Hello,

We make aids for people with weak hands and sell them through orthopaedic dealers, who fit each one to its wearer. We would like you to design a powered assist glove for people who can still open their hand but cannot close it with any strength. It should let them hold a cup, carry a bag or pick up a pen again.

The first version is for the right hand only, in one size: hands 180 to 190 mm long. We expect to sell 200 a year. It is a premium product. Cost matters, but it comes after safety and fit.

The glove must hold a 2 kg object, such as a shopping bag or a large full bottle, and close on it within 2.5 seconds. The thumb is weak too, and must stand up to 20 N at its pad. A grip must last after the command ends, without using the battery. If the power fails, the other hand must be able to free a full grip with no more than 50 N.

Our wearers tire quickly. Please keep what sits on the hand under 250 g and the whole set under 400 g. Any hard housing on the hand must stay within 100 x 30 x 30 mm. If something has to go on the arm, upper arms measure 270 to 330 mm round. The other hand alone must put everything on and work it, with no wire between the hands.

It should run for eight hours at about one grip a minute, on cells that any shop sells. Use is indoors and dry.

Dealers should be able to adjust the glove and replace what wears, using hand tools.

Kind regards

The designer's answer:

**1. What the hand has to do**

The worst load is 2 kg hanging in the crook of both fingers, about 41 mm from the knuckles. Each finger carries 9.8 N, so each knuckle needs 9.8 x 0.041 = 0.40 N m. The thumb needs 20 N at its pad. The wearer can open the hand, so power is needed in one direction only.

**2. Tendons in a soft glove, not a jointed frame**

A frame of links would need its hinges lined up with six finger joints on every wearer. In a soft glove the wearer's own joints are the hinges. One tendon along the palm side of a finger closes all three, and the object decides how they share the motion.

Index and middle finger are driven, and they close against the thumb. The other two stay bare and keep their feel. The tendon lies about 11 mm from the knuckle's axis, so the load asks 0.40 / 0.011 = 36 N of it.

**3. Motor on the hand, cells on the arm**

- **Motor on the arm:** its tendon sheaths would bend about 90 degrees more at the elbow. At a friction of 0.1 that adds 17% to the pull and takes the motor from 0.39 to 0.46 N m.
- **Cells on the hand:** case and cells add about 80 g to an estimated 190 g, which breaks the 250 g limit.

So the motor sits behind the thumb, and a coiled lead runs to a box on an armband. A radio remote for the other hand avoids a wire between the hands.

**4. One motor, one spool, two grooves**

Two 16 mm motors side by side measure 32 mm before any wall, and the limit is 30. One motor therefore winds both tendons.

- **Tendon force:** the sheaths and eyelets turn each tendon through 119 and 130 degrees. That raises 36 N to 44 and 45 N.
- **Torque:** the line winds at a radius of 4 mm, and bush friction adds about 0.4 mm. 89 N x 4.4 mm = 0.39 N m.
- **Motor:** 2.35 mN m/A x 406 x 0.55 = 0.525 N m/A. The rated 0.40 N m takes 0.81 A with the idling current.
- **Limits:** the controller ends a grip at 0.43 N m. A separate comparator trips at 0.46, below the gearbox's 0.55 peak.
- **Travel:** 630 degrees at 4 mm winds 44 mm. The three joints use about 41.

The tendon is 0.5 mm UHMWPE braid that breaks at 350 N. There is no equaliser, so one finger may take the whole pull: 0.46 / 0.0044 = 105 N at the spool. A metal strand would tire on a 7.5 mm core.

**5. Letting go without power**

A back-drive lock in the gear motor holds the grip without current, so a dead battery would trap the hand. The spool therefore stays in a dock on the glove, and the motor's housing slides out of it.

- Six face dogs join motor and spool. Their flanks lean 10 degrees, so they part under torque after about 3 mm.
- The 19 mm square housing takes the motor's reaction in the dock. Four pairs of magnets keep it there.
- The pull under full grip is estimated at 38 N.
- The spool runs in its own two bronze bushes, so the gearbox carries none of the tendons' side load.

**6. An end stop that needs no power**

If the spool could turn past its open end, it would wind the tendons on backwards. A 2 mm ball runs half in a race in the spool and half in one in the front fitting. Each race gives 315 degrees, 630 together. The stop is rigid, so the controller drives the last 60 degrees at a quarter of the voltage.

**7. A thumb that is set, not driven**

A third tendon would take torque that the motor does not have. A splint holds the thumb instead, and is bent by hand to suit the grip.

- It is 2.5 mm aluminium 5052-H32, which can be bent cold, though not without end.
- At its 14 mm root, 20 N x 93 mm = 1.9 N m gives 128 MPa. Yield is about 193.
- It tapers to 6 mm at the thumb's joint, so bends spread along it. Behind the root it widens, so that no bend forms at a rivet.
- A 46 mm saddle, its middle about 105 mm from the load, passes the moment into the back of the glove as a couple of at least 45 N.

**8. The glove's skin**

The skin is 1.5 mm leather, whose cut edges need no hem. Ten slots across each finger's palm side leave nine bands that bunch as it curls. Eight cuts in its back open. The bands also keep the tendon close to the finger.

A 64 mm flap doubles back through a wire loop, so one hand can tighten it. The armband works the same way.

**9. Cells, board and remote**

Three AAA NiMH cells give 3.6 V and 800 mAh. Electronics take about 15 mA x 8 h = 120 mAh, and 480 grips of about 2 A s each take some 270 mAh. AA cells would add some 40 g for no need. The remote has two alkaline AAA cells.

Apart from a first release at switch-on, the motor runs only while a key is held. That first release would drop what a locked hand still holds, so it must wait for a key too. A later release that starts in the last 60 degrees of curl is to stop by itself 150 degrees short of full curl, ready for a bag handle. Pressing the key again then opens the hand. The controller has neither change yet. A red latching rocker on the box cuts the supply.

**10. Making it at 200 a year**

- **Leather and fabric:** laser-cut flat. Panels, finger pieces and cap linings are then shaped on lasts. The patterns of palm, back and thumb carry seam allowances.
- **Dock, housings, box, remote and keys:** PA12 printed from powder. 200 a year would not repay moulds, and clips and bosses cost nothing extra. Printed seats get 0.2 mm of play on the diameter.
- **End fittings:** milled from 6061-T6 and polished.
- **Spool and coupling:** turned and milled, in stainless steel 303 and brass.
- **Splint and saddle:** laser-cut, bent once and drilled.
- **Wire loops, light pipe and boards:** bent from stainless steel 304 wire, sawn from acrylic rod, and etched and soldered.
- **Bought:** gear motor, bushes, magnets, ball, sheaths, eyelets, adjusters, lead, switches, cells and holders.

**11. Assembly**

1. Cut and shape the leather. Sew in the anchor plate and the cap linings.
2. Slide the pockets onto the splint from its tip, and rivet it to the saddle. Sew the pockets to the thumb, cement and stitch the saddle to the back, then close the glove.
3. Fit bushes, spool with its two crimped tendons, ball and front fitting to the dock, and glue the dock into its wrap.
4. Thread the tendons through their sheaths and lace them through the fingertip caps. Set their lengths on a hand form, then crimp.
5. Build the motor unit on its finished lead.
6. Build box and remote, pair them and dock the motor.

**12. Service**

The dealer matches the fingers with two hollow screws. Each has 4 mm of travel, about 20 degrees at the knuckle. They sit under the palm's leather, so the glove is turned inside out to reach them. A worn tendon is cut out and laced anew through the window under the cap. At its other end, two screws free the front fitting and the spool.

**13. Check against the brief**

- **2 kg bag in the crook of the fingers:** to be tested. The calculation gives 0.39 of 0.40 N m, a thin margin that rests on a friction of 0.1.
- **2 kg smooth bottle:** missed. Two fingertips press with an estimated 14 N in all. At a friction of 0.5 on both sides they hold about 1.4 kg. Caps and thumb need rubber faces that leave the tendons' lacing free to be renewed, tested for a friction well above 19.6 / (2 x 14) = 0.70; they may catch on sleeves. The lacing crosses the outside of each cap, so the shape of the faces round it has to be worked out.
- **Closing in 2.5 s:** to be tested for a three-finger grip. From the open end it takes 485 degrees at 200 degrees a second, 2.4 s, without the motor's start. Missed for a thin bag handle taken from the open end, where the fingers curl fully: 630 degrees take about 4.4 s, as the last 60 are slowed. At 200 degrees a second the motor generates 0.00235 x 406 x 3.49 = 3.33 of its 3.6 V and loses 0.27; on 0.9 V that leaves 200 x 0.63 / 3.33 = 38 degrees a second. For handles, the wearer therefore closes the empty hand beforehand, and release must be made to stop by itself 150 degrees short of full curl. From there a grip takes 90 / 200 + 60 / 38 + 0.05 for the controller's check of the load = 2.1 s, without the motor's start. This time is to be tested, and wearers must try whether a handle still slips in. The miss from the open end stays open until the buyer has said whether closing beforehand will do.
- **20 N on the thumb:** met in the root of a new splint, at 128 of about 193 MPa. Resetting tires the metal there, so its bending test must end with this load. The saddle, its seam and the screws that must replace the rivets are to be tested.
- **Grip held without current:** by the motor's lock, to be tested.
- **Release under 50 N:** 38 N estimated, to be tested.
- **Mass:** about 190 g on the hand. The whole set is planned at 320 g, but its pieces add up to about 360 g with the lead. All are estimates under the limits, to be weighed.
- **Housing:** met, 89 x 25 x 25 mm with the lead's boot, of 100 x 30 x 30.
- **Eight hours:** about 400 of 800 mAh by calculation, to be tested. Shops sell the AAA cells, but the rechargeable ones in the box need a separate charger.
- **Hand and arm sizes, one-handed use:** the armband suits 250 to 350 mm, and no wire joins the hands. Fit and handling are to be tried with wearers.
- **Cup and pen:** drawn as a three-finger grip and a tip pinch, neither yet tried. Between them the other hand has to bend the splint with about 45 N, which may tire a wearer.
- **Dry indoor use:** met. Nothing is sealed.
- **Dealer service:** to be tried for tendons, since the old line has to draw the new one through its sheath. Missed for the splint: it wears with every resetting, and changing it means opening seams and drilling out two rivets. Screws must replace the rivets, and a closable opening at the wrist must let the splint slide out; how many bends it stands has to be tested. The saddle's 2 mm give an M3 screw only four turns of thread, so nuts that lie flat under the leather have to be worked out, and so has the opening's place beside the motor.
- **Cost:** not costed. Parts and labour at 200 a year have to be priced before release.

One more weak spot is the end stop. If the controller failed to slow the spool, the stop could load the gearbox with an estimated 0.8 to 1.1 N m, above its 0.55 peak. This is to be measured on the first sample. A broken gearbox could drop the load, so the coupling needs an elastic part that keeps the blow under 0.55 N m. Its stiffness has to be worked out, and it may lengthen the housing.

The model that follows lacks five changes: those for the bottle, the splint, the end stop and the controller's two releases. All five must be made before release.

design.py (build123d, millimetres) builds the pieces and their assembly, and ends with product, the parts list, where each made piece names the folder of its shop programs. Its other words: bodies: what moves as one, the first standing still; joins: how the copies of a body hold; joints: a tree, each at 0 in the pose drawn; holds_by: the pair that keeps a setting, or hand, or load; stops: copies that meet at the end of a range; couples: gears, screws, belts and cables; followers: pushed along until they touch; cables: drawn only; order: each copy with the way it comes from, and how far; show: about six seconds of the product at work; stands: false if it is held, hung or bolted down; mounted: what a wall, door or bench holds; slack: loose by nature, but captive; along: threaded on before the wire is fixed; beside: lies by the product; flexes: a piece that bends as the hinge; pushed: stays until it is moved on; slings: cloth or cord fast to two bodies; in_place: wound, tied or threaded where it sits; yearly: how many are made in a year; spec: the ratings, loads, sizes and flows of such a product; drives: what moves each axis; tools: tool points with their payload. Part 1 of 3:

FILE: design.py
"""Tendon-driven grasp-assist glove for a right hand of size M, with its motor unit, battery box and remote."""

import math
from bisect import bisect
from functools import cache
from itertools import accumulate

from build123d import *


def aimed(origin, lean, rise=0, roll=0):
    """A limb's frame: X along it, leaning toward the thumb and rising toward the palm side; Z its palm side, rolled toward the little finger."""
    return Location(origin) * Rot(0, lean, 0) * Rot(rise, 0, 0) * Rot(0, 0, -roll) * Location(Plane((0, 0, 0), x_dir=(0, 0, 1), z_dir=(0, -1, 0)))


# Where the limbs lie
HAND = aimed((-10, 0, 100), lean=8)
THUMB = aimed((10, -10, 91), lean=34, rise=13, roll=18)
THUMB_JOINT, THUMB_KINK, THUMB_MITRE = (103, 3.5, 0), 29.5, 15
TUBE = THUMB * Pos(THUMB_JOINT) * Rot(-49, 0, 0) * Rot(0, -THUMB_KINK, 0)
FINGERS = {"middle": aimed((9, 1, 194), lean=3, roll=9), "index": aimed((35, 1, 188), lean=31, roll=32)}
UNIT = aimed((36.5, 18, 78.5), lean=27.3, rise=11, roll=-18) * Rot(0, 90, 0)  # Z along the motor, Y toward the hand
BOX = Pos(-122, 120, 5)
REMOTE = Pos(40, -78, 0)

FINGER_JOINTS = {"knuckle": ((0, 0, 0), 70), "middle joint": ((41, 0, 1), 90), "end joint": ((65, 0, 6), 60)}  # place on the finger, travel
SLEEVE_TWIST = {"middle": 0, "index": 31}  # how far each sleeve sits turned on its finger
SPOOL_RANGE, SPOOL_SPEED, CLOSING_SPEED = (-90, 540), 155, 200  # degrees a second at the rated torque, and while the fingers are free
THUMB_RANGE, THUMB_ROOT_RANGE = (-12, 13), (0, 43)
GRIPS = [({"thumb root": 26, "thumb": -12}, 280), ({"thumb root": 39, "thumb": 13}, 395)]  # how the thumb is set and how far the spool winds: a tip pinch, and a three-finger grip

# The seam allowances of palm, back and thumb are in their flat patterns; they are turned in, and those panels are drawn edge to edge
# Leather bodies, as rows: along, across from and to, back, palm side, fullness, height of the widest line
LEATHER, ALLOWANCE, BACK = 1.5, 6, 17.2
HAND_ROWS = [(-20, -37.5, 52, -18, 18.5, 3, 0), (5, -45.5, 52, -BACK, 20, 3, 0), (28, -52.5, 52, -BACK, 20.5, 3.2, 0), (52, -58, 52, -BACK, 18.5, 3.4, 0),
             (72, -57.5, 52, -17, 16.5, 3.6, 0), (92, -54.5, 51.5, -16, 15.5, 3.8, 0), (118, -53, 50, -15, 14, 4, 0)]
WEB_ROWS = [(0, -9, 9, -4, 4, 2, 0), (12, -17, 13, -4, 11, 2, 0), (26, -19, 15, -4, 14, 2, 0), (40, -12, 14, -4, 12.5, 2, 0), (52, -6, 9.5, -4, 8.5, 2, 0), (62, -3.5, 4, -4, 2.5, 2, 0)]
CREASE_ROWS = [(0, -5, 5, -4, 10, 2, 0), (10, -5.5, 5, -4, 15, 2, 0), (19, -6, 4.5, -4, 14, 2, 0), (27, -7, 3, -4, 10.5, 2, 0), (35, -9, 0, -4, 3.5, 2, 0)]
FOLDS = [(aimed((-3, -10, 154), lean=45), WEB_ROWS), (aimed((35, -7, 165), lean=19), CREASE_ROWS)]  # where the leather puckers between thumb and index finger
THUMB_ROWS = [(1, -3, 14, -6, 6, 2.2, 0), (8, -9, 28, -11, 14, 2.2, 0), (17, -12.5, 43, -17, 20.5, 2.2, 0), (29, -14, 55, -22, 25, 2.2, 0), (44, -15, 61, -26, 26.5, 2.2, 0),
              (58, -15.5, 58, -26, 24.5, 2.2, 0), (70, -15.5, 47, -24, 21, 2.2, 0), (80, -15.5, 33, -21, 18.5, 2.2, 0), (90, -15, 23, -18, 17, 2.1, 0),
              (100, -12.5, 18.5, -15.5, 15.5, 2, 0), (112, -8.5, 20, -15, 15.5, 2, 0)]
SLEEVE_ROWS = [(29, -14, 14, -12.5, 13, 2.3, -3), (41, -14.5, 14.5, -12.5, 14, 2.3, -2.5), (54, -14, 14, -9.5, 15.5, 2.3, 0), (66, -12.5, 12.5, -4.5, 18, 2.2, 4),
               (76, -11, 11, 1, 20.5, 2.1, 8.5), (85, -9.5, 9.5, 6.5, 22, 2, 13)]
ROOT_ROWS = {"middle": [(-7, -14, 20, -12.5, 14.8, 2.6, -3), (7, -15, 17.5, -12.5, 14.3, 2.5, -3), (19, -14, 13.5, -12.5, 13, 2.3, -3)],
             "index": [(1, -12, 12.5, -10.8, 13.5, 2.1, -3), (19, -14, 14.5, -12.3, 12.7, 2.1, -3)]}
TIP_DOME = 8

# Cut edges of the panels
WRIST_EDGE = [(13.5, 56), (12.5, 38), (8.5, 23), (3, 8), (-2.5, -6), (-7, -21), (-10.5, -33), (-14, -50)]
PALM_EDGE = [(75, 56), (79.5, 48), (87.5, 32), (95.5, 13), (103, -3), (108, -16), (110.5, -30), (108.5, -44), (98, -62)]
BACK_EDGE = [(76, 44), (87, 39), (93.5, 26), (98, 8), (102, -14), (105, -32), (104.5, -45), (98, -62)]
OPENING_TILT, SLIT = 30, 0.8
THUMB_OPENING = [(-5, -15), (-4.5, -9.5), (-2, -5), (6, 3), (20.5, 12.5), (35.5, 18.5), (46, 19.5), (57, 18.5), (66.5, 14), (73.5, 7), (77, -4), (80, -16), (81.5, -27),
                 (81, -36), (77.5, -42), (69.5, -46), (59, -47.5), (45.5, -46.5), (25, -40), (8, -31), (0, -25), (-3.5, -20)]
MOUND_EDGE = [(7, -16), (3.5, -6), (2.5, 1), (5, 11), (13.5, 29), (25.5, 45), (36.5, 53.5), (47, 57), (58, 56), (66, 53)]  # tucked under the palm
THUMB_BACK_EDGE = [(6, -7), (20, -9), (35, -7.5), (58.5, -1), (72, 5.5), (82, 12), (85.5, 18), (83.5, 25), (76, 36)]  # tucked under the palm
THUMB_HOLES = [(25, (54, 3.5, 22.5), (0.1, -0.3, 1)), (16, (94, -7.5, 13), (0.2, -0.7, 1))]  # diameter, place, way out
HOLE_REACH, DART = 12, [(64, 9.5), (72, 16), (84, 30), (97, 50)]
MOUND_HEM = (38, 67)  # where, and at what slant, the tucked edge is cut back to clear the hand
LINER_NOTCH = (51.5, -61.5, 9, 12)  # place and size
LINER_ARCH = (12, (78, 34, -9.5), (0.8, 0.6, 0))  # punched in the tucked edge of the thumb's back
TUBE_D, TUBE_L = 29, 19

# Finger sleeves: one slotted strip and one cross-cut back a finger; the back laps over the strip's rails, and stands proud along both seams
ROOT_START = {"middle": -2, "index": 4}
BANDS, BAND_PITCH, FIRST_SLOT, SLOT_W, SLOT_FAN, WINDOW_FAN = 9, 5.5, 20, 1.8, 1.5, 24
SEAM_DROP, RAIL_W, STRIP_IN, CUT_W = 3.5, ALLOWANCE + 1, 0.7, 0.7
CUTS, FIRST_CUT, CUT_PITCH = 8, 16.5, 7.3
LAP_TAPER = (62, 85, 0.35)  # between these places the lap narrows to that share, as it runs round the tip

# Folded pieces, as flats (a length) and bends (angle, inside radius)
WIRE, LOOP_SPAN, LOOP_R, TAPE = 3, 12, 4.5, 1.5
FLAP_AT, FLAP_W, FLAP_CORNER, FLAP_TAB, TAPE_W, KEEPER_W = 47, 64, 8, 18, 58, 54  # the whole flap runs through its loop, and draws in by 24 with 12 of its tapes still gripping
FLAP_LAP, FLAP_R, FLAP_RUN, FLAP_TURN, FLAP_TAIL, FLAP_BEND_Y, TAPE_SHORT = 11, BACK - 3, 24, 100, 22, 38.8, 2
FLAP_FOLDS = [FLAP_LAP, (FLAP_TURN, FLAP_R), FLAP_RUN, (-180, WIRE / 2), FLAP_RUN, (-FLAP_TURN, FLAP_R + LEATHER + WIRE), FLAP_TAIL]
HOOK_FOLDS = [FLAP_LAP, (FLAP_TURN, FLAP_R + LEATHER), FLAP_RUN - TAPE_SHORT]
PILE_FOLDS = [FLAP_RUN - TAPE_SHORT, (-FLAP_TURN, FLAP_R + LEATHER + TAPE), FLAP_TAIL - 4]
KEEPER_FOLDS = [16, (200, WIRE / 2), 6.6, (-20, 9), 5]  # round the loop's wire, and back onto itself
LOOP_Y = FLAP_BEND_Y - FLAP_RUN - LOOP_SPAN / 2

# Thumb splint, its saddle and its pockets
# 20 N on the thumb, 93 from the root, bend the splint with 1.9 N m and 128 MPa; it yields from 2.8 N m, and is set by hand with 45 N
SPLINT_T, SPLINT_W, SPLINT_TIP_W, SPLINT_WAIST, WAIST_L, SPLINT_CORNER, SPLINT_OUT, SPLINT_BEND, CLOTH = 2.5, 14, 10, 6, 2, 4, 11.1, 26.7, 0.5
SPLINT_FOLDS = [16, (SPLINT_BEND, 3), 82]
SPLINT_PADDLE, SPLINT_BLEND = 23, 12  # its width at the front rivet, and the radius at both ends of its taper
TIP_POCKET, LONG_POCKET, POCKET_FROM, SEAM_GAP = 12, 47, 33, 0.2
SPLINT = TUBE * Pos(17.5, 0, -SPLINT_OUT) * Rot(0, 0, 180)
ROOT_BEND, ROOT_TWIST = 22, 10  # how far from its wrist end the splint is bent to oppose the fingers, and how far it twists there
RIVETS, RIVET_HOLE, RIVET_HEAD = [(-5.5, -2), (-14.5, -2)], 3.1, 5.2  # from the splint's wrist end
SADDLE_T, SADDLE_L, SADDLE_CORNER, SADDLE_FOLDS = 2, 46, 3, [(60, 6), 8]
SADDLE_WALL = [(0, -SADDLE_L / 2), (0, SADDLE_L / 2), (-14, SADDLE_L / 2), (-21.5, 15.5), (-28, -4), (-10, -SADDLE_L / 2)]
STITCHES, SADDLE_STITCH, STITCH_HOLE = 9, 4.5, 2
SADDLE = Pos(-11.5, -23, -SADDLE_T) * Rot(0, 0, -75)  # on the splint's wrist end: X toward the back of the hand, Y along the hand's edge

# Tendons, laced through the fingertips' caps
TENDON_D, CRIMP_D, CRIMP_L, CRIMP_AT, CRIMP_LEAN = 0.5, 1.8, 4, (67, 0, 15.7), 78
TENDON_WAY = [("base", 12, 10.7, -0.04), ("base", 28, 11, 0.04), ("middle", 46, 12.5, 0.1), ("middle", 56, 13.7, 0.15), ("tip", 65, 15.3, 0.2), ("tip", 71, 16.5, 0.2)]  # link, along, height, rise
LACE_D, LACE_HOLES = 1.2, [(x, side * y) for x, y in ((76.5, 2.2), (75.5, 6.2)) for side in (-1, 1)]
LACE = [(74, 1.2, 17.1), (76.3, 2.1, 18.1), (76.5, 2.3, 20.2), (76.1, 4.2, 20.1), (75.6, 6.1, 18.8), (75.5, 6.1, 16), (76.6, 4.6, 16.4), (78, 2.5, 17.4)]  # half of the loop
LINING_FROM, LINING_L, LINING_W, GLUE_LINE = 72.5, 6.5, 18, 0.05

# Tendon guides, between the skin and the leather
LINER_D, LINER_BORE, EYELET_D, EYELET_L, EYELET_LIP = 2, 0.8, 2.5, 2, 0.7
FERRULE_D, FERRULE_L, FERRULE_FLOOR, FERRULE_HOLE = 3.4, 4.5, 0.8, 0.9  # a liner's steel spiral stands on brass at both ends
ADJUSTER_THREAD, ADJUSTER_PITCH, ADJUSTER_SHANK, ADJUSTER_HEAD, ADJUSTER_OUT = 3, 0.5, 7, (4.2, 3.5), 2  # drawn in the middle of its 4 of travel
PRINT_PLAY = 0.2  # on the diameter of a printed seat
ANCHOR, ANCHOR_L, ANCHOR_W, ANCHOR_T = HAND * Pos(85, -16, 10.5) * Rot(3, 3, 0), 8, 40, 3
GUIDE_W, GUIDE_H, GUIDE_L, GUIDE_BORE, GUIDE_CORE = 6, 6, 11.5, 1.4, ADJUSTER_SHANK + 1
GUIDES = {"middle": Pos(0.5, 2, GUIDE_H / 2) * Rot(0, 0, 36), "index": Pos(0, -13, GUIDE_H / 2) * Rot(0, 0, 20)}
STITCH_ROWS, STITCH_PITCH = (-18.6, -6.5, 10, 14, 18.3), 2.4
ADJUSTER = Pos(-GUIDE_L / 2 - ADJUSTER_OUT, 0, 0) * Rot(0, -90, 0)  # in its guide: the origin under its head, Z toward the liner
LINER_WAY = {"middle": [(54.5, -51, 0), (60, -44.5, 6.5), (64.5, -36, 11), (69.5, -26.5, 13.3)], "index": [(57, -52.5, -1), (62.5, -46, 5.5), (67, -39.5, 10.5)]}

# Motor unit, along its axis from the wrist end
CASE_W, CASE_R, CASE_L = 22, 2.5, 76
WINDOW_L, WINDOW_W, WINDOW_AT = 11, 5, 7.5
DOCK_FROM, DOCK_TO, BULKHEAD, SLIDE_PLAY = 1, 75, 54, 0.25
HOUSING_FROM, HOUSING_W, HOUSING_R, LEAD_IN, EDGE_BREAK = -1.5, 19, 1.5, 0.4, 0.3  # the housing stands out of the wrap, so that fingers catch behind the rear fitting
NAIL_GROOVES, NAIL_PITCH, NAIL_GROOVE = 4, 2.5, (8, 1.5, 0.5)
MOTOR_D, MOTOR_FACE, GEARBOX_L, CAN_L, MOTOR_BOSS, MOTOR_HOLES = 16, 51, 20, 25, 6, 12
END_BOARD, MOTOR_SOCKET, MOTOR_SOCKET_AT, MOTOR_PLUG_OUT = (14, 0.8), (4.9, 4.3, 3.5), 1.7, 1.2  # a Pico-SPOX header, entered from the side
SHAFT_D, SHAFT_FLAT, SHAFT_L = 3, 2.5, 7
COUPLING_AT, COUPLING_D, COUPLING_HUB, COUPLING_DISC, COUPLING_PLAY = MOTOR_FACE + 1.3, 11.4, (5.6, 2), 2.2, 0.04
# Face dogs: their points turn the spool into mesh, and their flanks lean so that the motor slides off under the grip's torque
DOGS, DOG_BORE, DOG_H, DOG_SHOULDER, DOG_ANGLE, DOG_FLANK, DOG_ROOT, DOG_CLEAR = 6, 8.4, 3.5, 2.6, 18, 10, 1, 0.4
DRUM_D, JOURNAL_L, CORE_D, GROOVE_W, MID_FLANGE, END_FLANGE, COLLAR_D, COLLAR_T, PIN_D, PIN_L = 12, 7.3, 7.5, 2, 1.5, 0.8, 15, 1.5, 3, 3.8
TENDON_HOLE, PORT_D, END_PLAY, RUNNING = 1, 1.2, 0.2, 0.04
STOP_HOLE, STOP_DEPTH, MOUTH_DEPTH, SPARE_TURNS = CRIMP_D + 0.1, CRIMP_L + 0.3, 0.4, 2
BALL_D, RACE_R, RACE_PLAY = 2, 5, 0.05  # the spool's end stop: a ball that lies half in a race of the spool and half in one of the front fitting
COUPLING_ROOT = COUPLING_HUB[1] + COUPLING_DISC
SPOOL_AT = COUPLING_AT + COUPLING_ROOT + DOG_CLEAR
GROOVES = {"middle": JOURNAL_L + GROOVE_W / 2, "index": JOURNAL_L + MID_FLANGE + 1.5 * GROOVE_W}
COLLAR_AT = JOURNAL_L + 2 * GROOVE_W + MID_FLANGE + END_FLANGE
DRUM_END = COLLAR_AT + COLLAR_T
TENDON_R, SHROUD_D, CHAMBER_D, LINER_SEAT = (CORE_D + TENDON_D) / 2, DRUM_D + 0.4, COLLAR_D + 0.4, 7.5
HUB_BUSH, HUB_BUSH_AT, PIN_BUSH, BUSH_L, BUSH_OVER = 14, 59.4, 6, 4, 0.035  # the pin bush is sold oversize (s7), for an H7 seat
MAGNET_D, MAGNET_T, MAGNET_AT, CORNER_AT, HEAD_SUNK = 3, 2, 7, 7.2, 0.3
FITTING_W, FITTING_T, FITTING_BEVEL = 21.8, 2.5, 1
FRONT_SPIGOT, REAR_SPIGOT = DOCK_TO - (SPOOL_AT + DRUM_END + END_PLAY), 1.5
FRONT_SPIGOT_D, FITTING_HOLE = CHAMBER_D - 0.2, 2
BADGE_L, BADGE_W, BADGE_R, BADGE_H, BADGE_RIM = 13, 8, 3.2, 0.8, 1.5
WRAP_FLAT = CASE_W - 2 * CASE_R
WRAP_SEAM = 2
WRAP_FOLDS = [WRAP_FLAT / 2 + WRAP_SEAM - SEAM_GAP / 2, *[(90, CASE_R), WRAP_FLAT] * 3, (90, CASE_R), WRAP_FLAT / 2 - WRAP_SEAM - SEAM_GAP / 2]
WRAP_PORT, PORT_ACROSS = (7.5, 4), TENDON_R + WRAP_SEAM - SEAM_GAP / 2

# Screws: diameter, length, head, pilot hole
CAP_SCREW, HOLDER_SCREW, FACE_SCREW, PAN_SCREW = (1.8, 7, 3.4, 1.4), (1.6, 5, 3, 1.3), (2, 6, 4.5, 2), (2.2, 6.5, 4.2, 1.7)
BOSS_D = 5

# Coiled lead
CORE = 1
LEAD_D, LEAD_HOLE, COIL_D, COIL_PITCH = 3.5, 3.7, 11, 5
GROMMET_D, GROMMET_SQUEEZE, BOOT_L, BOOT_D, BOOT_TIP = 8, 0.3, 7, 5.5, 4.2  # the box's plug, 7.5 over its corners, passes the grommet's hole
GROMMET_FLANGE, GROMMET_POCKET = (12, 10, 2.5), 2  # it takes the lead's pull and twist
LEAD_DROP = [(25, 20, 56), (21.5, 13, 42), (20, 3, 29), (20, -9, 16), (19, -19, 6), (12, -25, 3), (5.5, -18, 2.5), (7, -7, 2)]
MOTOR_SLACK = [(-2.5, 0.8, 3.6), (-5.3, 2.8, 3.8), (-3.5, 6, 3.8), (0, 6.4, 3), (1.2, 4, 1.4), (0.2, 1.4, 1)]  # each core, so that the plug goes in with the fitting slid back
COIL_START, COIL_TURN, COIL_END = (9, 2), 35, -58

# Battery box and remote
WALL, LIP_T, LIP_H, LIP_PLAY, BARB_H, BARB_PLAY, PRINT_GAP = 1.5, 1, 4, 0.2, 2.2, 0.25, 0.5
BOX_L, BOX_W, BOX_H, BOX_R, BOX_EDGE, BOX_SPLIT, LID_END, DECK_T = 95, 51, 28, 6, 4, 14, 28.5, 1.2
RAIL, RAIL_FROM, RAIL_TO = 0.8, -38, 22
TONGUE, DETENT_AT, DETENT = (9, 10, 1), 7.5, 0.6
BARB, BARB_L, TAB_ROOT, TABS_AT, NOTCH = 0.6, 8, 6, (-20, 20), (12, BOX_W, 1.5)
BELT_AT, BELT_DEPTH, BELT_PINS, FAIRING = -16, 5, 20, (11, 32, 20)
TRENCH_W, HATCH_L = 6.6, 5.5  # the lead's plug comes up through a hatch in the floor, which the clamp's nose then shuts
STOP_Z, STOP_BODY, STOP_BEZEL, STOP_ROCKER, STOP_BARB, STOP_TABS, STOP_THROW = 8.3, (8.3, 13.3, 9), (10.5, 15, 1.5), (7, 11, 2.5), 0.6, (2.8, 0.5, 5), 24  # the stop switch, in the end wall
LEAD_Z, CLAMP_AT, CLAMP_SPAN, CLAMP_T, CLAMP_BITE = -2, 26, 14, 1.8, 0.7
DECK_SCREWS = [(x, y) for x in (-41, 23) for y in (-18.5, 18.5)]
BOARD_T, BOARD_R, BOARD_HOLE, MAIN_BOARD, MAIN_AT = 1.6, 3, 2.4, (36, 30), (26, 0, 6.8)
MAIN_HOLES, MAIN_SOCKETS, PAIR_AT, LAMP_AT = [(-14.5, -11.5), (-14.5, 11.5), (14.5, 0)], [(7, -8), (7, 8)], (13.5, -8.5), (13.5, 8.5)
PAIR_D, PIPE_D, PIPE_L, BAR = 4, 3, 18, (23, 6, 0.6)
BOX_HOLDER_AT = -10
REMOTE_L, REMOTE_W, REMOTE_H, REMOTE_R, REMOTE_EDGE, REMOTE_SPLIT, EYE_L = 100, 31.5, 26, 6, 4, 15, 4
REMOTE_BOARD, REMOTE_AT = (54, 24), (19, 0, 17.6)
REMOTE_HOLES, REMOTE_SOCKET, KEYS_AT = [(x, y) for x in (-5, 23.5) for y in (-9, 9)], (-1, 0), (-18, 8)
KEY_D, KEY_FLANGE, KEY_FLANGE_T, KEY_H, KEY_SEAT, KEY_PLAY, KEY_FLOAT, PAIR_GUIDE = 17, 19.5, 0.9, 3.2, 0.8, 1, 0.6, 5
KEY_GUARD = (21, 1.1)  # a rim that stands above each key
REMOTE_HOLDER_AT = (-15.5, 0, 4.9)
HOLDER_L, HOLDER_H, HOLDER_FLOOR, CELL_PITCH, CELL_D, CELL_L, HOLDER_HOLE_X = 52, 12, 1.5, 11.5, 10.3, 44.3, 12
SLACK = {1: [(20, -8, 18.5), (19.5, 10, 18), (22.5, 14, 18), (25.5, 10, 18.5), (24.5, -4, 20.5)], -1: [(21, 15, 23.5), (20, -13, 24), (20.5, -17.5, 21), (22.5, -14.5, 18.5), (24, -9, 20.5)]}
REMOTE_SLACK = [(3, 7, 10.5), (18, 7, 10), (22, 5.5, 6.5), (18, 3, 3.5), (4, 1, 3.5), (0, 1, 7)]
STOP_PADS = [(5.3, -13.2), (8.4, -13.2)]  # on the board, for the stop switch's wires
HOLDER_END, CONTACT, CONTACT_OUT = 1.5, (8, 8, 0.4), 1
SWITCH_W, SWITCH_BODY, SWITCH_H, SWITCH_D, SWITCH_TRAVEL = 6, 3.5, 5, 3.5, 0.25
SOCKET, PLUG_OUT = (4.5, 6, 6), 2
BAND_W, BAND_T, BAND_L, BAND_PAST, BAND_LAP, BAND_MARGIN, BAND_PLAY, PILE_L, TAB_L = 38, 1.5, 400, 52, 14, 3, 1.5, 280, 30  # it doubles back through its loop, for arms of 250 to 350 round
BAND_EYE_R = 2  # the loop swings freely in it
BAND_FOLDS = [BAND_L, (200, BAND_EYE_R), 9.4, (-20, 9), BAND_LAP]
BAND = BOX * Pos(BELT_AT, BAND_PAST - BAND_L, WALL - BELT_DEPTH) * Rot(0, 0, 90)

# The wearer's hand
ARM_ROWS = [(-122, 24, 108, 22, 72, 2.2, 47), (-70, 0, 82, 2, 48, 2.2, 25), (-40, -15, 64, -9, 30, 2.3, 10), (-20, -26, 53, -14.5, 19, 2.5, 2), (-4, -31, 47.5, -15.5, 14, 2.7, 0),
            (14, -36, 46.5, -15.6, 13.5, 2.9, 0), (50, -43, 49, -15.6, 12, 3.1, 0), (78, -45, 47, -15, 11, 3.2, 0), (93, -46, 43, -13.5, 9.5, 3.2, 0), (102, -42, 38, -6, 4, 2.5, 0)]
THENAR_ROWS = [(16, -4, 26, -6, 14, 2.2, 0), (29, -8.5, 44, -7.5, 22.5, 2.2, 0.5), (44, -10.5, 48, -7.5, 24, 2.2, 3), (58, -11, 46, -7.5, 22.5, 2.1, 5), (70, -10.5, 37, -7, 19, 2, 5),
               (82, -8.5, 25, -6.5, 16, 2, 4.5), (92, -6.5, 18, -7, 14, 2, 2.5), (99, -5, 14, -6, 11, 2, 1)]
RING_ROWS = [(76, 8, 27, -7, 8, 2, 1), (92, 7, 28, -11, 12, 2.2, 1), (110, 9.5, 27, -9, 10.5, 2.2, 1.5), (131, 12.5, 29.5, -7, 11, 2.2, 2), (150, 17, 32.5, -3, 12.5, 2.2, 5), (167, 21, 34.5, 2, 14, 2.1, 8)]
LITTLE_ROWS = [(60, 30, 44, -7, 7, 2, 2), (80, 26, 49.5, -10.5, 12.5, 2.3, 2), (100, 29, 47, -8.5, 9.5, 2.2, 2), (119, 31, 49, -6, 10, 2.2, 2.5), (136, 35, 51, -2, 12, 2.2, 5), (149, 38.5, 51.5, 2.5, 13.5, 2.1, 8)]
FINGER_ROWS = [(0, -9, 9, -8.5, 7.5, 2, -1), (16, -11, 11, -10.5, 9.8, 2.2, -3), (29, -11.6, 11.6, -10.8, 10.5, 2.3, -3), (41, -12.1, 12.1, -10.8, 11.5, 2.3, -2.5),
               (54, -11.6, 11.6, -7.7, 12.8, 2.3, 0), (66, -10.1, 10.1, -2.6, 14.3, 2.2, 4), (74, -8.8, 8.8, 1.9, 16.2, 2.1, 7.6), (83, -7, 7, 7.2, 18.5, 2, 12)]
NAIL = Pos(15, 0, 2.5) * Rot(0, 0, -20) * Rot(0, 36, 0)
NAIL_ROWS = [(0, -8, 8, -6, 7, 2, 0), (9, -10.5, 10.5, -8.5, 9.5, 2.2, 0), (17, -10, 10, -7.5, 8, 2.2, 0), (28, -7.5, 7.5, -5.5, 5.5, 2.1, 0)]
THUMB_CREASE, ROOT_CREASE_LEAN = Plane((40, 10, 0), z_dir=(1, -2, 0)), 15
JOINT_BALLS, SKIN_GAP = (9.5, 9.5, 7), 0.1
CROOK_AT, CROOK_R = (53, 0, 23), 16  # the pad of the middle link gives way where the bands bunch

UP, DOWN = (0, 0, 1), (0, 0, -1)
MIN, MAX = (Align.CENTER, Align.CENTER, Align.MIN), (Align.CENTER, Align.CENTER, Align.MAX)


def section(x, y0, y1, z0, z1, n, mid, side):
    """The outline across X at x: y0 to y1 wide at height mid, z0 to z1 high. n: 2 an ellipse, 4 nearly square. side: only above (1) or below (-1) mid."""
    y, half, edges = (y0 + y1) / 2, (y1 - y0) / 2, []
    for way, high in ((1, z1 - mid), (-1, z0 - mid)):
        turns = [k * math.pi / 400 for k in range(401)]
        rise = [math.sin(t) ** (2 / n) if 0 < k < 400 else 0 for k, t in enumerate(turns)]
        fine = [Vector(x, y + half * math.copysign(abs(math.cos(t)) ** (2 / n), math.cos(t)), mid + high * r) for t, r in zip(turns, rise)]
        run = [0, *accumulate((b - a).length for a, b in zip(fine, fine[1:]))]
        spots = [(bisect(run, s := run[-1] * k / 12) - 1, s) for k in range(1, 12)]
        points = [fine[0], *(fine[i] + (fine[i + 1] - fine[i]) * ((s - run[i]) / (run[i + 1] - run[i])) for i, s in spots), fine[-1]]
        tangents = [Vector(0, 0, end * way * run[-1] / 12) for end in (1, -1)]
        edges.append(Edge.make_spline(points, tangents, parameters=list(range(13)), scale=False))
    return Wire([edges[side < 0], Edge.make_line((x, y0, mid), (x, y1, mid))] if side else edges)


def even(rows, count=24):
    """Rows at even steps, on curves that pass through the given ones and never overshoot them."""
    steps = [math.hypot(b[0] - a[0], max(abs(v - u) for u, v in zip(a[1:5], b[1:5]))) for a, b in zip(rows, rows[1:])]
    rates = [[(v - u) / h for u, v in zip(a, b)] for a, b, h in zip(rows, rows[1:], steps)]
    slopes = [rates[0], *([2 * p * q / (p + q) if p * q > 0 else 0 for p, q in zip(a, b)] for a, b in zip(rates, rates[1:])), rates[-1]]
    out = []
    for i in range(count):
        s, k = i * sum(steps) / (count - 1), 0
        while k < len(steps) - 1 and s > steps[k]:
            s, k = s - steps[k], k + 1
        t, h = s / steps[k], steps[k]
        out.append([(1 + 2 * t) * (1 - t) ** 2 * a + t * (1 - t) ** 2 * h * p + t * t * (3 - 2 * t) * b + t * t * (t - 1) * h * q for a, b, p, q in zip(rows[k], rows[k + 1], slopes[k], slopes[k + 1])])
    return out


def inset(row, before, after, wall):
    """The row that lies one wall inside, measured square to the surface."""
    def reach(r, y, z):  # how far the section reaches toward a corner
        q = r[5] / (r[5] - 1)
        return y * (r[1] + r[2]) / 2 + z * r[6] + (abs(y * (r[2] - r[1]) / 2) ** q + abs(z * (r[4 if z > 0 else 3] - r[6])) ** q) ** (1 / q)

    depth = lambda a, b: wall * math.hypot(1, (b - a) / (after[0] - before[0]))
    sizes = [row[0], *(row[i] + depth(before[i], after[i]) * (1 if i % 2 else -1) for i in range(1, 5))]
    corners = [(y * math.sqrt(0.5), z * math.sqrt(0.5)) for y in (-1, 1) for z in (-1, 1)]
    low, high = 2, 8
    for _ in range(20):  # the fullness at which no corner is thicker than the wall
        n = (low + high) / 2
        thick = any(reach(row, *c) - reach((*sizes, n, row[6]), *c) > depth(reach(before, *c), reach(after, *c)) for c in corners)
        low, high = (n, high) if thick else (low, n)
    return (*sizes, n, row[6])


def laid(rows, wall=0.0, dome=0.0):
    """The rows of a body, or of the room inside its wall. dome: the depth over which its far end closes."""
    if wall:
        rows = even(rows, 12 if dome else 24)
        rows = [inset(row, rows[max(k - 1, 0)], rows[min(k + 1, len(rows) - 1)], wall) for k, row in enumerate(rows)]
        rows = [(rows[0][0] - 0.3, *rows[0][1:]), *rows[1:-1], (rows[-1][0] + (0 if dome else 0.3), *rows[-1][1:])]
    if dome:
        last = rows[-1]
        rows = [row for row in rows if row[0] < last[0] - dome - 0.5]
        before = rows[-1]
        for f in (1, 0.97, 0.9, 0.8, 0.65, 0.5, 0.3, 0.12):
            x = last[0] - dome + (dome - wall) * math.sqrt(1 - f * f)
            _, y0, y1, z0, z1, n, mid = (u + (v - u) * (x - before[0]) / (last[0] - before[0]) for u, v in zip(before, last))
            y = (y0 + y1) / 2
            rows.append((x, y + (y0 - y) * f, y + (y1 - y) * f, mid + (z0 - mid) * f, mid + (z1 - mid) * f, n, mid))
    return even(rows, 32 if dome else 24)


def body(rows, wall=0.0, dome=0.0, side=0):
    """A smooth solid along X through the rows. With wall: the room inside, which reaches past open ends and past the seam of a half."""
    return Solid.make_loft([section(*r[:6], r[6] - side * 0.3 * bool(wall), side) for r in laid(rows, wall, dome)])


def hide(rows, side=0, dome=0.0):
    """One thickness of leather round the rows."""
    return body(rows, dome=dome, side=side) - body(rows, LEATHER, dome, side)


def skirted(rows, side, wall, dome, depth):
    """The half of a body on that side, drawn straight on past its widest line by depth."""
    sections = []
    for x, y0, y1, z0, z1, n, mid in laid(rows, wall, dome):
        crown = section(x, y0, y1, z0, z1, n, mid, side).edges().filter_by(GeomType.BSPLINE)[0]
        corners = [(x, y0, mid), (x, y0, mid - side * depth), (x, y1, mid - side * depth), (x, y1, mid)]
        sections.append(Wire([crown, *(Edge.make_line(a, b) for a, b in zip(corners, corners[1:]))]))
    return Solid.make_loft(sections)


def walk(folds, t):
    """The frames, in X and Z, at which each flat and bend of a strip of thickness t begins and ends; the underside passes through them."""
    frames = [Location()]
    for fold in folds:
        if isinstance(fold, tuple):
            centre = fold[1] + t if fold[0] > 0 else -fold[1]
            frames.append(frames[-1] * Pos(0, 0, centre) * Rot(0, -fold[0], 0) * Pos(0, 0, -centre))
        else:
            frames.append(frames[-1] * Pos(fold, 0, 0))
    return frames


def folded(folds, t):
    """The side view of a folded strip, on the XZ plane."""
    frames = walk(folds, t)
    flat = lambda frame, z: ((p := (frame * Pos(0, 0, z)).position).X, p.Z)
    with BuildSketch(Plane.XZ) as view:
        with BuildLine():
            for fold, a, b in zip(folds, frames, frames[1:]):
                for z in (0, t):
                    if isinstance(fold, tuple):
                        ThreePointArc(flat(a, z), flat(a * walk([(fold[0] / 2, fold[1])], t)[1], z), flat(b, z))
                    else:
                        Line(flat(a, z), flat(b, z))
            for end in (frames[0], frames[-1]):
                Line(flat(end, 0), flat(end, t))
        make_face()
    return view.sketch


def strip(folds, t, width):
    with BuildPart() as piece:
        extrude(folded(folds, t), amount=width / 2, both=True)
    return piece.part


def trimmed(first, corners=(), second=()):
    """An outline of one or two curved edges, closed by straight lines."""
    with BuildSketch() as outline:
        with BuildLine():
            Spline(*first)
            if second:
                Polyline(first[-1], *corners, second[-1])
                Spline(*second)
                Line(second[0], first[0])
            else:
                Polyline(first[-1], *corners, first[0])
        make_face()
    return outline.sketch


# ---------------------------------------------------------------- The glove


def palm_outline():
    return trimmed(WRIST_EDGE, [(-14, -64), (98, -64)], PALM_EDGE)


def thumb_opening():
    """The palm's opening for the thumb, with the seam that runs from it to the wrist."""
    with BuildSketch() as opening:
        with BuildLine():
            Spline(*THUMB_OPENING, periodic=True)
        make_face()
        with Locations((THUMB_OPENING[0][0] - 6, THUMB_OPENING[0][1])):
            Rectangle(16, SLIT)
    return opening.sketch


def make_palm():
    with BuildPart() as palm:
        add(body(HAND_ROWS, side=1))
        for frame, rows in FOLDS:
            add(HAND.inverse() * frame * body(rows, side=1))
        add(body(HAND_ROWS, LEATHER, side=1), mode=Mode.SUBTRACT)
        for frame, rows in FOLDS:
            add(HAND.inverse() * frame * body(rows, LEATHER, side=1), mode=Mode.SUBTRACT)
        extrude(palm_outline(), amount=40, both=True, mode=Mode.INTERSECT)
        extrude(Rot(OPENING_TILT, 0, 0) * thumb_opening(), amount=60, both=True, mode=Mode.SUBTRACT)
    return palm.part


def back_outline():
    edge = trimmed(WRIST_EDGE, [(-14, -64), (98, -64)], [(BACK_EDGE[0][0] - 12, BACK_EDGE[0][1]), *BACK_EDGE])
    with BuildSketch() as outline:
        add(edge)
        with Locations((0, BACK_EDGE[0][1] - 1)):
            Rectangle(160, 20, align=(Align.CENTER, Align.MIN), mode=Mode.SUBTRACT)
        with Locations(LINER_NOTCH[:2]):
            RectangleRounded(*LINER_NOTCH[2:], 1, mode=Mode.SUBTRACT)
    return outline.sketch


def make_back():
    with BuildPart() as back:
        add(hide(HAND_ROWS, side=-1))
        extrude(back_outline(), amount=40, both=True, mode=Mode.INTERSECT)
    return back.part


def thumb_outline(side):
    """The mound (1) or the back of the thumb (-1), up to the mitre at the thumb's joint."""
    lean = math.tan(math.radians(THUMB_MITRE))
    mitre = [(THUMB_JOINT[0] - (y - THUMB_JOINT[1]) * lean, y) for y in (45, -20)]
    edge = trimmed(MOUND_EDGE if side > 0 else THUMB_BACK_EDGE, [*mitre, (6, -20)])
    with BuildSketch() as outline:
        add(edge)
        if side > 0:
            with BuildLine():
                Spline(*DART)
            trace(line_width=SLIT, mode=Mode.SUBTRACT)
    return outline.sketch


def mound_hem():
    """What is cut off the mound's tucked edge, seen along the cut."""
    y, slant = MOUND_HEM
    with BuildSketch() as waste:
        with Locations((0, y * math.cos(math.radians(slant)))):
            Rectangle(120, 60, align=(Align.MIN, Align.MIN))
    return waste.sketch


def punch(d, at, way):
    with BuildPart(Plane(at, z_dir=way)) as waste:
        Cylinder(d / 2, 2 * HOLE_REACH)
    return waste.part


def make_thumb_mound():
    with BuildPart() as mound:
        add(hide(THUMB_ROWS, side=1))
        extrude(thumb_outline(1), amount=40, both=True, mode=Mode.INTERSECT)
        extrude(Rot(-MOUND_HEM[1], 0, 0) * mound_hem(), amount=80, mode=Mode.SUBTRACT)
        add([punch(*hole) for hole in THUMB_HOLES], mode=Mode.SUBTRACT)
    return mound.part


def make_thumb_back():
    with BuildPart() as back:
        add(hide(THUMB_ROWS, side=-1))
        extrude(thumb_outline(-1), amount=40, both=True, mode=Mode.INTERSECT)
        add(punch(*LINER_ARCH), mode=Mode.SUBTRACT)
    return back.part


def mitre_plane():
    return Plane(TUBE.inverse() * THUMB * Pos(THUMB_JOINT) * Rot(0, 0, THUMB_MITRE) * Rot(0, 90, 0))


def make_thumb_tube():
    with BuildPart() as tube:
        with BuildSketch(Plane.YZ.offset(TUBE_L)):
            Circle(TUBE_D / 2)
            Circle(TUBE_D / 2 - LEATHER, mode=Mode.SUBTRACT)
            Rectangle(SEAM_GAP, TUBE_D, align=(Align.CENTER, Align.MAX), mode=Mode.SUBTRACT)
        extrude(amount=-2 * TUBE_L)
        split(bisect_by=mitre_plane(), keep=Keep.TOP)
    return tube.part


def lap_share(x):
    start, end, least = LAP_TAPER
    f = min(max((x - start) / (end - start), 0), 1)
    return 1 - (1 - least) * f * f * (3 - 2 * f)


def seam(x):
    """The height at x of the edge of a finger's strip."""
    rows = even(ROOT_ROWS["middle"] + SLEEVE_ROWS, 60)
    k = min(max(bisect([r[0] for r in rows], x), 1), len(rows) - 1)
    a, b = rows[k - 1], rows[k]
    return a[6] + (b[6] - a[6]) * (x - a[0]) / (b[0] - a[0]) - SEAM_DROP * lap_share(x)


def across(x):
    """The frame on the strip's edge at x whose Y runs along the slot there."""
    return Location((x, seam(x)), SLOT_FAN * max(x - FIRST_SLOT, 0) / BAND_PITCH)


def sleeve_outline(finger, side):
    """The side view of a finger's slotted strip (1) or cross-cut back (-1)."""
    start, end, lap = ROOT_START[finger], SLEEVE_ROWS[-1][0] + 4, ALLOWANCE * (side < 0)
    edge = trimmed([(x, seam(x) + lap * lap_share(x)) for x in (start + (end - start) * k / 16 for k in range(17))], [(end, 30 * side), (start, 30 * side)])
    slots = [across(FIRST_SLOT + k * BAND_PITCH) * Pos(0, RAIL_W + SLOT_W / 2) for k in range(BANDS + 1)]
    with BuildSketch() as outline:
        add(edge)
        if side > 0:
            with Locations(*[slot * Rot(0, 0, -fan) * Pos(0, 15) for slot, fan in [*((s, 0) for s in slots), (slots[-1], WINDOW_FAN)]]):
                SlotCenterToCenter(30, SLOT_W, rotation=90, mode=Mode.SUBTRACT)
            with Locations(slots[-1]):  # the window under the cap
                Polygon((0, 0), (30 * math.tan(math.radians(WINDOW_FAN)), 30), (0, 30), align=None, mode=Mode.SUBTRACT)
        else:
            with Locations(*[across(FIRST_CUT + k * CUT_PITCH) * Pos(0, ALLOWANCE - RAIL_W - 25) for k in range(CUTS)]):
                SlotOverall(50, CUT_W, rotation=90, mode=Mode.SUBTRACT)
    return outline.sketch


def sleeve_rows(finger, side):
    """The rows of a finger's strip (1) or back (-1), and the depth of its tip's dome. The back is one thickness wider and longer, and widest at the strip's edge."""
    over, drop = (LEATHER + GLUE_LINE, SEAM_DROP - 0.5) if side < 0 else (0, 0)
    *rows, tip = [(x, y0 + STRIP_IN - over, y1 - STRIP_IN + over, z0, z1, n, mid - drop * lap_share(x)) for x, y0, y1, z0, z1, n, mid in ROOT_ROWS[finger] + SLEEVE_ROWS]
    return [*rows, (tip[0] + over, *tip[1:])], TIP_DOME + over


def sleeve(finger, side):
    (rows, dome), outline = sleeve_rows(finger, side), sleeve_outline(finger, side)
    with BuildPart() as piece:
        add(skirted(rows, side, 0, dome, ALLOWANCE + 2))
        add(skirted(rows, side, LEATHER, dome, ALLOWANCE + 4), mode=Mode.SUBTRACT)
        extrude(Plane.XZ * outline, amount=30, both=True, mode=Mode.INTERSECT)
        if side > 0:
            extrude(lace_holes(), amount=30, mode=Mode.SUBTRACT)
    return piece.part


def lace_holes():
    with BuildSketch(Plane.XY.offset(SLEEVE_ROWS[-1][6])) as holes:
        with Locations(*LACE_HOLES):
            Circle(LACE_D / 2)
    return holes.sketch


def make_middle_strip():
    return sleeve("middle", 1)


def make_middle_back():
    return sleeve("middle", -1)


def make_index_strip():
    return sleeve("index", 1)


def make_index_back():
    return sleeve("index", -1)


def round_ends(piece, end, width, t, radius):
    """Rounds the two corners of a strip at the frame end."""
    fillet([piece.edges().sort_by_distance((end * Pos(0, y, t / 2)).position)[0] for y in (-width / 2, width / 2)], radius)


def make_flap():
    with BuildPart() as flap:
        extrude(folded(FLAP_FOLDS, LEATHER), amount=FLAP_W / 2, both=True)
        round_ends(flap, walk(FLAP_FOLDS, LEATHER)[-1], FLAP_W, LEATHER, FLAP_CORNER)
    return flap.part


def make_flap_tab():
    """A second thickness on the flap's end, to pull it by."""
    with BuildPart() as tab:
        with BuildSketch() as outline:
            Rectangle(FLAP_TAB, FLAP_W, align=(Align.MAX, Align.CENTER))
            fillet(outline.vertices().group_by(Axis.X)[-1], FLAP_CORNER)
        extrude(amount=LEATHER)
    return tab.part


def make_hook_tape():
    return strip(HOOK_FOLDS, TAPE, TAPE_W)


def make_pile_tape():
    return strip(PILE_FOLDS, TAPE, TAPE_W)


def make_loop_keeper():
    return strip(KEEPER_FOLDS, LEATHER, KEEPER_W)


def wire_loop(strap):
    """A flat, oblong ring of wire for a strap of that width; its ends meet inside the fold that keeps it."""
    x, y = strap / 2 + LOOP_R, LOOP_SPAN / 2
    with BuildPart() as loop:
        with BuildLine():
            FilletPolyline((SEAM_GAP / 2, -y), (x, -y), (x, y), (-x, y), (-x, -y), (-SEAM_GAP / 2, -y), radius=LOOP_R)
        with BuildSketch(Plane((SEAM_GAP / 2, -y, 0), z_dir=(1, 0, 0))):
            Circle(WIRE / 2)
        sweep()
    return loop.part


def make_flap_loop():
    return wire_loop(FLAP_W)


def splint_leg(length, width):
    """The splint's short leg, flat, along X from the waist."""
    with BuildSketch() as leg:
        half = [(0, SPLINT_WAIST / 2), (WAIST_L, SPLINT_WAIST / 2), (WAIST_L + (width - SPLINT_WAIST) / 2, width / 2), (length, width / 2)]
        Polygon(*((x, -y) for x, y in half), *reversed(half), align=None)
        fillet(leg.vertices().group_by(Axis.X)[-1], SPLINT_CORNER)
        fillet(leg.vertices().filter_by_position(Axis.X, WAIST_L / 2, length / 2), 2)
    return leg.sketch


def splint_shank():
    """The long leg, flat, along X from the waist. It tapers from its root to the waist, so that a bend spreads along it; behind the root it is a paddle, so that no bend forms at a rivet."""
    length, (x, y) = SPLINT_FOLDS[2], RIVETS[1]
    root = length - ROOT_BEND
    edge = lambda side: [(0, side * SPLINT_WAIST / 2), (WAIST_L, side * SPLINT_WAIST / 2), (root, side * SPLINT_W / 2), (length + x, y + side * SPLINT_PADDLE / 2), (length, side * SPLINT_W / 2)]
    with BuildSketch() as shank:
        Polygon(*edge(-1), *reversed(edge(1)), align=None)
        fillet([v for v in shank.vertices() if v.X > root + 1], SPLINT_CORNER)
        fillet(shank.vertices().filter_by_position(Axis.X, WAIST_L / 2, root + 1), SPLINT_BLEND)
    return shank.sketch

def make_splint():
    """It is waisted at the thumb's joint, so that it bends there by hand."""
    _, kink, shank, end = walk(SPLINT_FOLDS, SPLINT_T)
    legs = [kink * Rot(0, 0, 180) * splint_leg(SPLINT_FOLDS[0], SPLINT_TIP_W), shank * splint_shank()]
    with BuildPart() as splint:
        extrude(kink * folded(SPLINT_FOLDS[1:2], SPLINT_T), amount=SPLINT_WAIST / 2, both=True)
        for leg in legs:
            extrude(leg, amount=SPLINT_T)
        with Locations(*[end * Pos(*at, SPLINT_T) for at in RIVETS]):
            CounterSinkHole(RIVET_HOLE / 2, RIVET_HEAD / 2, depth=SPLINT_T, counter_sink_angle=90)
    return splint.part


def saddle_wall():
    """The saddle's flat wall, from its bend up to the tab that takes the splint."""
    with BuildSketch() as wall:
        Polygon(*SADDLE_WALL, align=None)
        fillet([v for v in wall.vertices() if v.X < -1], SADDLE_CORNER)
    return wall.sketch


def saddle_flange():
    """Flat, from the bend on; with its holes for the stitches."""
    with BuildSketch() as flange:
        Rectangle(SADDLE_FOLDS[1], SADDLE_L, align=(Align.MIN, Align.CENTER))
        fillet(flange.vertices().group_by(Axis.X)[-1], SADDLE_CORNER)
        with Locations((SADDLE_FOLDS[1] - SADDLE_CORNER, 0)), GridLocations(0, SADDLE_STITCH, 1, STITCHES):
            Circle(STITCH_HOLE / 2, mode=Mode.SUBTRACT)
    return flange.sketch


def saddle_rivets():
    """On the saddle's outer face, with Z outward."""
    return [SADDLE.inverse() * Pos(*at, -SADDLE_T) * Rot(180, 0, 0) for at in RIVETS]


def make_splint_saddle():
    """It lies along the hand's edge and hooks round its back, where it is cemented and stitched to the glove: it takes the splint's moment."""
    wall, flange = saddle_wall(), saddle_flange()
    with BuildPart() as saddle:
        extrude(folded(SADDLE_FOLDS[:1], SADDLE_T), amount=SADDLE_L / 2, both=True)
        extrude(wall, amount=SADDLE_T, dir=UP)
        extrude(walk(SADDLE_FOLDS, SADDLE_T)[1] * flange, amount=SADDLE_T)
        with Locations(*saddle_rivets()):
            CounterSinkHole(RIVET_HOLE / 2, RIVET_HEAD / 2, depth=SADDLE_T, counter_sink_angle=90)
    return saddle.part


def make_splint_rivet():
    """As set: flush in both countersinks."""
    length, sunk = SADDLE_T + SPLINT_T, (RIVET_HEAD - RIVET_HOLE) / 2
    with BuildPart() as rivet:
        with BuildSketch(Plane.XZ):
            Polygon((0, 0), (RIVET_HEAD / 2, 0), (RIVET_HOLE / 2, sunk), (RIVET_HOLE / 2, length - sunk), (RIVET_HEAD / 2, length), (0, length), align=None)
        revolve(axis=Axis.Z)
    return rivet.part


def pocket_folds(width):
    return [(width - SEAM_GAP) / 2, (180, SPLINT_T / 2), width, (180, SPLINT_T / 2), (width - SEAM_GAP) / 2]


def make_splint_pocket():
    return strip(pocket_folds(SPLINT_W), CLOTH, LONG_POCKET)


def make_tip_pocket():
    return strip(pocket_folds(SPLINT_TIP_W), CLOTH, TIP_POCKET)


def make_anchor_plate():
    """Smooth toward the skin; its two guides rise into the pucker of the palm. Each has an eyelet in front, and a pilot hole behind, in which an adjuster forms its thread and so keeps its setting."""
    with BuildPart() as plate:
        with BuildSketch():
            RectangleRounded(ANCHOR_L, ANCHOR_W, 2)
            with Locations(*[(0, y) for y in STITCH_ROWS]), GridLocations(STITCH_PITCH, 0, 3, 1):
                Circle(0.6, mode=Mode.SUBTRACT)  # for the stitches
        extrude(amount=ANCHOR_T)
        chamfer(plate.faces().sort_by(Axis.Z)[0].outer_wire().edges(), LEAD_IN)
        for guide in GUIDES.values():
            with Locations(guide):
                Box(GUIDE_L, GUIDE_W, GUIDE_H)
            with Locations(guide * Pos(GUIDE_L / 2, 0, 0) * Rot(0, 90, 0)):
                CounterBoreHole(GUIDE_BORE / 2, (EYELET_D + PRINT_PLAY) / 2, EYELET_L, depth=GUIDE_L)
            with Locations(guide * Pos(-GUIDE_L / 2, 0, 0) * Rot(0, -90, 0)):
                Box(GUIDE_H, GUIDE_W, GUIDE_L, align=MIN, mode=Mode.SUBTRACT)  # room for the adjuster's head
                Hole((ADJUSTER_THREAD - ADJUSTER_PITCH) / 2, GUIDE_CORE)
    return plate.part


def make_liner_ferrule():
    with BuildPart() as ferrule:
        Cylinder(FERRULE_D / 2, FERRULE_L, align=MIN)
        with Locations((0, 0, FERRULE_L)):
            CounterBoreHole(FERRULE_HOLE / 2, LINER_D / 2, FERRULE_L - FERRULE_FLOOR)
    return ferrule.part


def make_tendon_adjuster():
    """A hollow screw in whose head the liner stands: turned out, it tightens that finger's tendon by 0.5 a turn."""
    across_flats, high = ADJUSTER_HEAD
    with BuildPart() as adjuster:
        with BuildSketch():
            RegularPolygon(across_flats / 2, 6, major_radius=False, rotation=30)
        extrude(amount=high)
        Cylinder(ADJUSTER_THREAD / 2, ADJUSTER_SHANK, align=MAX)
        with Locations((0, 0, high)):
            CounterBoreHole(FERRULE_HOLE / 2, LINER_D / 2 + RUNNING, high - FERRULE_FLOOR)
    return adjuster.part


def make_tendon_eyelet():
    with BuildPart() as eyelet:
        with BuildSketch():
            Circle(EYELET_D / 2)
            Circle(LINER_BORE / 2, mode=Mode.SUBTRACT)
        extrude(amount=-EYELET_L)
        fillet(eyelet.edges().filter_by(GeomType.CIRCLE).group_by(SortBy.RADIUS)[0], EYELET_LIP)
    return eyelet.part


def ferrule_seat(finger):
    """In the dock, with Z outward."""
    return Pos(TENDON_R, LINER_SEAT, SPOOL_AT + GROOVES[finger]) * Rot(-90, 0, 0)


def liner_path(finger):
    """From its ferrule in the dock, round the hand's edge and through the web of the thumb, to its adjuster in the anchor plate; in the hand's frame."""
    a, b = ((HAND.inverse() * UNIT * ferrule_seat(finger) * Pos(0, 0, z)).position for z in (FERRULE_FLOOR, FERRULE_L + 0.2))
    c, d = ((HAND.inverse() * ANCHOR * GUIDES[finger] * ADJUSTER * Pos(0, 0, z)).position for z in (ADJUSTER_HEAD[1] + 0.2, FERRULE_FLOOR))
    return Wire([Edge.make_line(a, b), Edge.make_spline([b, *map(Vector, LINER_WAY[finger]), c], [b - a, d - c]), Edge.make_line(c, d)])


def liner(finger):
    path = liner_path(finger)
    with BuildPart() as tube:
        for d, mode in ((LINER_D, Mode.ADD), (LINER_BORE, Mode.SUBTRACT)):
            with BuildSketch(Plane(path @ 0, z_dir=path % 0)):
                Circle(d / 2)
            sweep(path=path, mode=mode)
    return tube.part


def make_middle_liner():
    return liner("middle")


def make_index_liner():
    return liner("index")


def sleeve_ring(d, bore, length):
    with BuildPart() as ring:
        with BuildSketch():
            Circle(d / 2)
            Circle(bore / 2, mode=Mode.SUBTRACT)
        extrude(amount=length)
        chamfer(ring.edges().filter_by(GeomType.CIRCLE), 0.15)
    return ring.part


def make_tendon_crimp():
    return sleeve_ring(CRIMP_D, 2 * TENDON_D + 0.1, CRIMP_L)


def lining_outline():
    with BuildSketch() as outline:
        with Locations((LINING_FROM, 0)):
            Trapezoid(LINING_W, LINING_L, 80, rotation=-90, align=(Align.CENTER, Align.MIN))
        fillet(outline.vertices(), 1)
    return outline.sketch


def make_cap_lining():
    """Webbing inside a fingertip's cap, so that the tendon cannot tear out of the leather"""
    rows, _ = sleeve_rows("middle", 1)
    with BuildPart() as lining:
        add(body(rows, LEATHER + GLUE_LINE, TIP_DOME))
        with BuildSketch(Plane.XY.offset(seam(LINING_FROM + LINING_L) + SEAM_DROP / 2 + 0.5)):
            add(lining_outline())
        extrude(amount=15, mode=Mode.INTERSECT)
        extrude(lace_holes(), amount=30, mode=Mode.SUBTRACT)
        add(body(rows, LEATHER + GLUE_LINE + CLOTH, TIP_DOME), mode=Mode.SUBTRACT)
    return lining.part


# ---------------------------------------------------------------- The motor unit

MAGNETS = [(x, y) for x in (-MAGNET_AT, MAGNET_AT) for y in (-MAGNET_AT, MAGNET_AT)]  # all north toward the fingers, so the motor holds any of its four ways round
CORNERS = [(CORNER_AT, CORNER_AT), (-CORNER_AT, -CORNER_AT)]
FACE_HOLES = [(-MOTOR_HOLES / 2, 0), (MOTOR_HOLES / 2, 0)]
WRAP = Location(Plane((-WRAP_SEAM + SEAM_GAP / 2, CASE_W / 2 + LEATHER, CASE_L / 2), x_dir=(1, 0, 0), z_dir=(0, -1, 0)))
PORT_AT = SPOOL_AT + sum(GROOVES.values()) / 2
MOTOR_MOUTH = Pos(MOTOR_SOCKET_AT, 0, -GEARBOX_L - CAN_L - END_BOARD[1] - MOTOR_SOCKET[2] / 2) * Rot(0, -90, 0)  # of the motor's socket, with Z outward


def make_motor_wrap():
    with BuildPart() as wrap:
        extrude(folded(WRAP_FOLDS, LEATHER), amount=CASE_L / 2, both=True)
        with BuildSketch(Plane.YZ):
            with Locations((WINDOW_AT - CASE_L / 2, CASE_W / 2 + LEATHER)):
                SlotOverall(WINDOW_L, WINDOW_W, rotation=90)
        extrude(amount=CASE_W, both=True, mode=Mode.SUBTRACT)
        with BuildSketch():  # for the liners
            with Locations((PORT_ACROSS, PORT_AT - CASE_L / 2)):
                SlotOverall(*WRAP_PORT, rotation=90)
        extrude(amount=LEATHER, mode=Mode.SUBTRACT)
    return wrap.part


def make_dock():
    seat = (HUB_BUSH + PRINT_PLAY) / 2  # the bush is bonded in with the spool as its mandrel
    with BuildPart() as dock:
        with BuildSketch(Plane.XY.offset(DOCK_FROM)):
            RectangleRounded(CASE_W, CASE_W, CASE_R)
        extrude(amount=DOCK_TO - DOCK_FROM)
        with BuildSketch(Plane.XY.offset(DOCK_FROM)):
            RectangleRounded(HOUSING_W + 2 * SLIDE_PLAY, HOUSING_W + 2 * SLIDE_PLAY, HOUSING_R + SLIDE_PLAY)
        extrude(amount=BULKHEAD - DOCK_FROM, mode=Mode.SUBTRACT)
        with Locations((0, 0, DOCK_TO)):  # the shroud is unbroken all round the spool's flanges
            CounterBoreHole(SHROUD_D / 2, CHAMBER_D / 2, DOCK_TO - (SPOOL_AT + COLLAR_AT - END_PLAY))
        with Locations((0, 0, BULKHEAD)):
            Cylinder(seat, HUB_BUSH_AT + BUSH_L - BULKHEAD, align=MIN, mode=Mode.SUBTRACT)
            Cone(seat + LEAD_IN, seat, LEAD_IN, align=MIN, mode=Mode.SUBTRACT)
        for end in (0, -1):
            chamfer(dock.faces().filter_by(Plane.XY).sort_by(Axis.Z)[end].inner_wires()[0].edges(), LEAD_IN)
        with Locations(*[(*at, BULKHEAD) for at in MAGNETS]):
            Cylinder((MAGNET_D + PRINT_PLAY) / 2, MAGNET_T, align=MIN, mode=Mode.SUBTRACT)
        with Locations(*[(*at, DOCK_TO) for at in CORNERS]):
            Hole(CAP_SCREW[3] / 2, CAP_SCREW[1] - 1)
        with BuildSketch(Plane.XZ.offset(-LINER_SEAT)):  # one pocket for both ferrules: 6 MPa under each at the rated load, 12 if one finger takes the whole pull
            with Locations((TENDON_R, PORT_AT)):
                SlotCenterToCenter(GROOVES["index"] - GROOVES["middle"], FERRULE_D + PRINT_PLAY, rotation=90)
        extrude(amount=-CASE_W / 2, mode=Mode.SUBTRACT)
        chamfer(dock.faces().filter_by(Plane.XZ).sort_by(Axis.Y)[-1].inner_wires()[0].edges(), EDGE_BREAK)
        with Locations(*[ferrule_seat(finger) for finger in FINGERS]):  # a fine hook draws each tendon out through its port
            Hole(PORT_D / 2, LINER_SEAT)
        with BuildSketch(Plane.YZ):  # a nail in either slot walks the motor out
            with Locations((0, WINDOW_AT)):
                SlotOverall(WINDOW_L, WINDOW_W)
        extrude(amount=CASE_W, both=True, mode=Mode.SUBTRACT)
    return dock.part
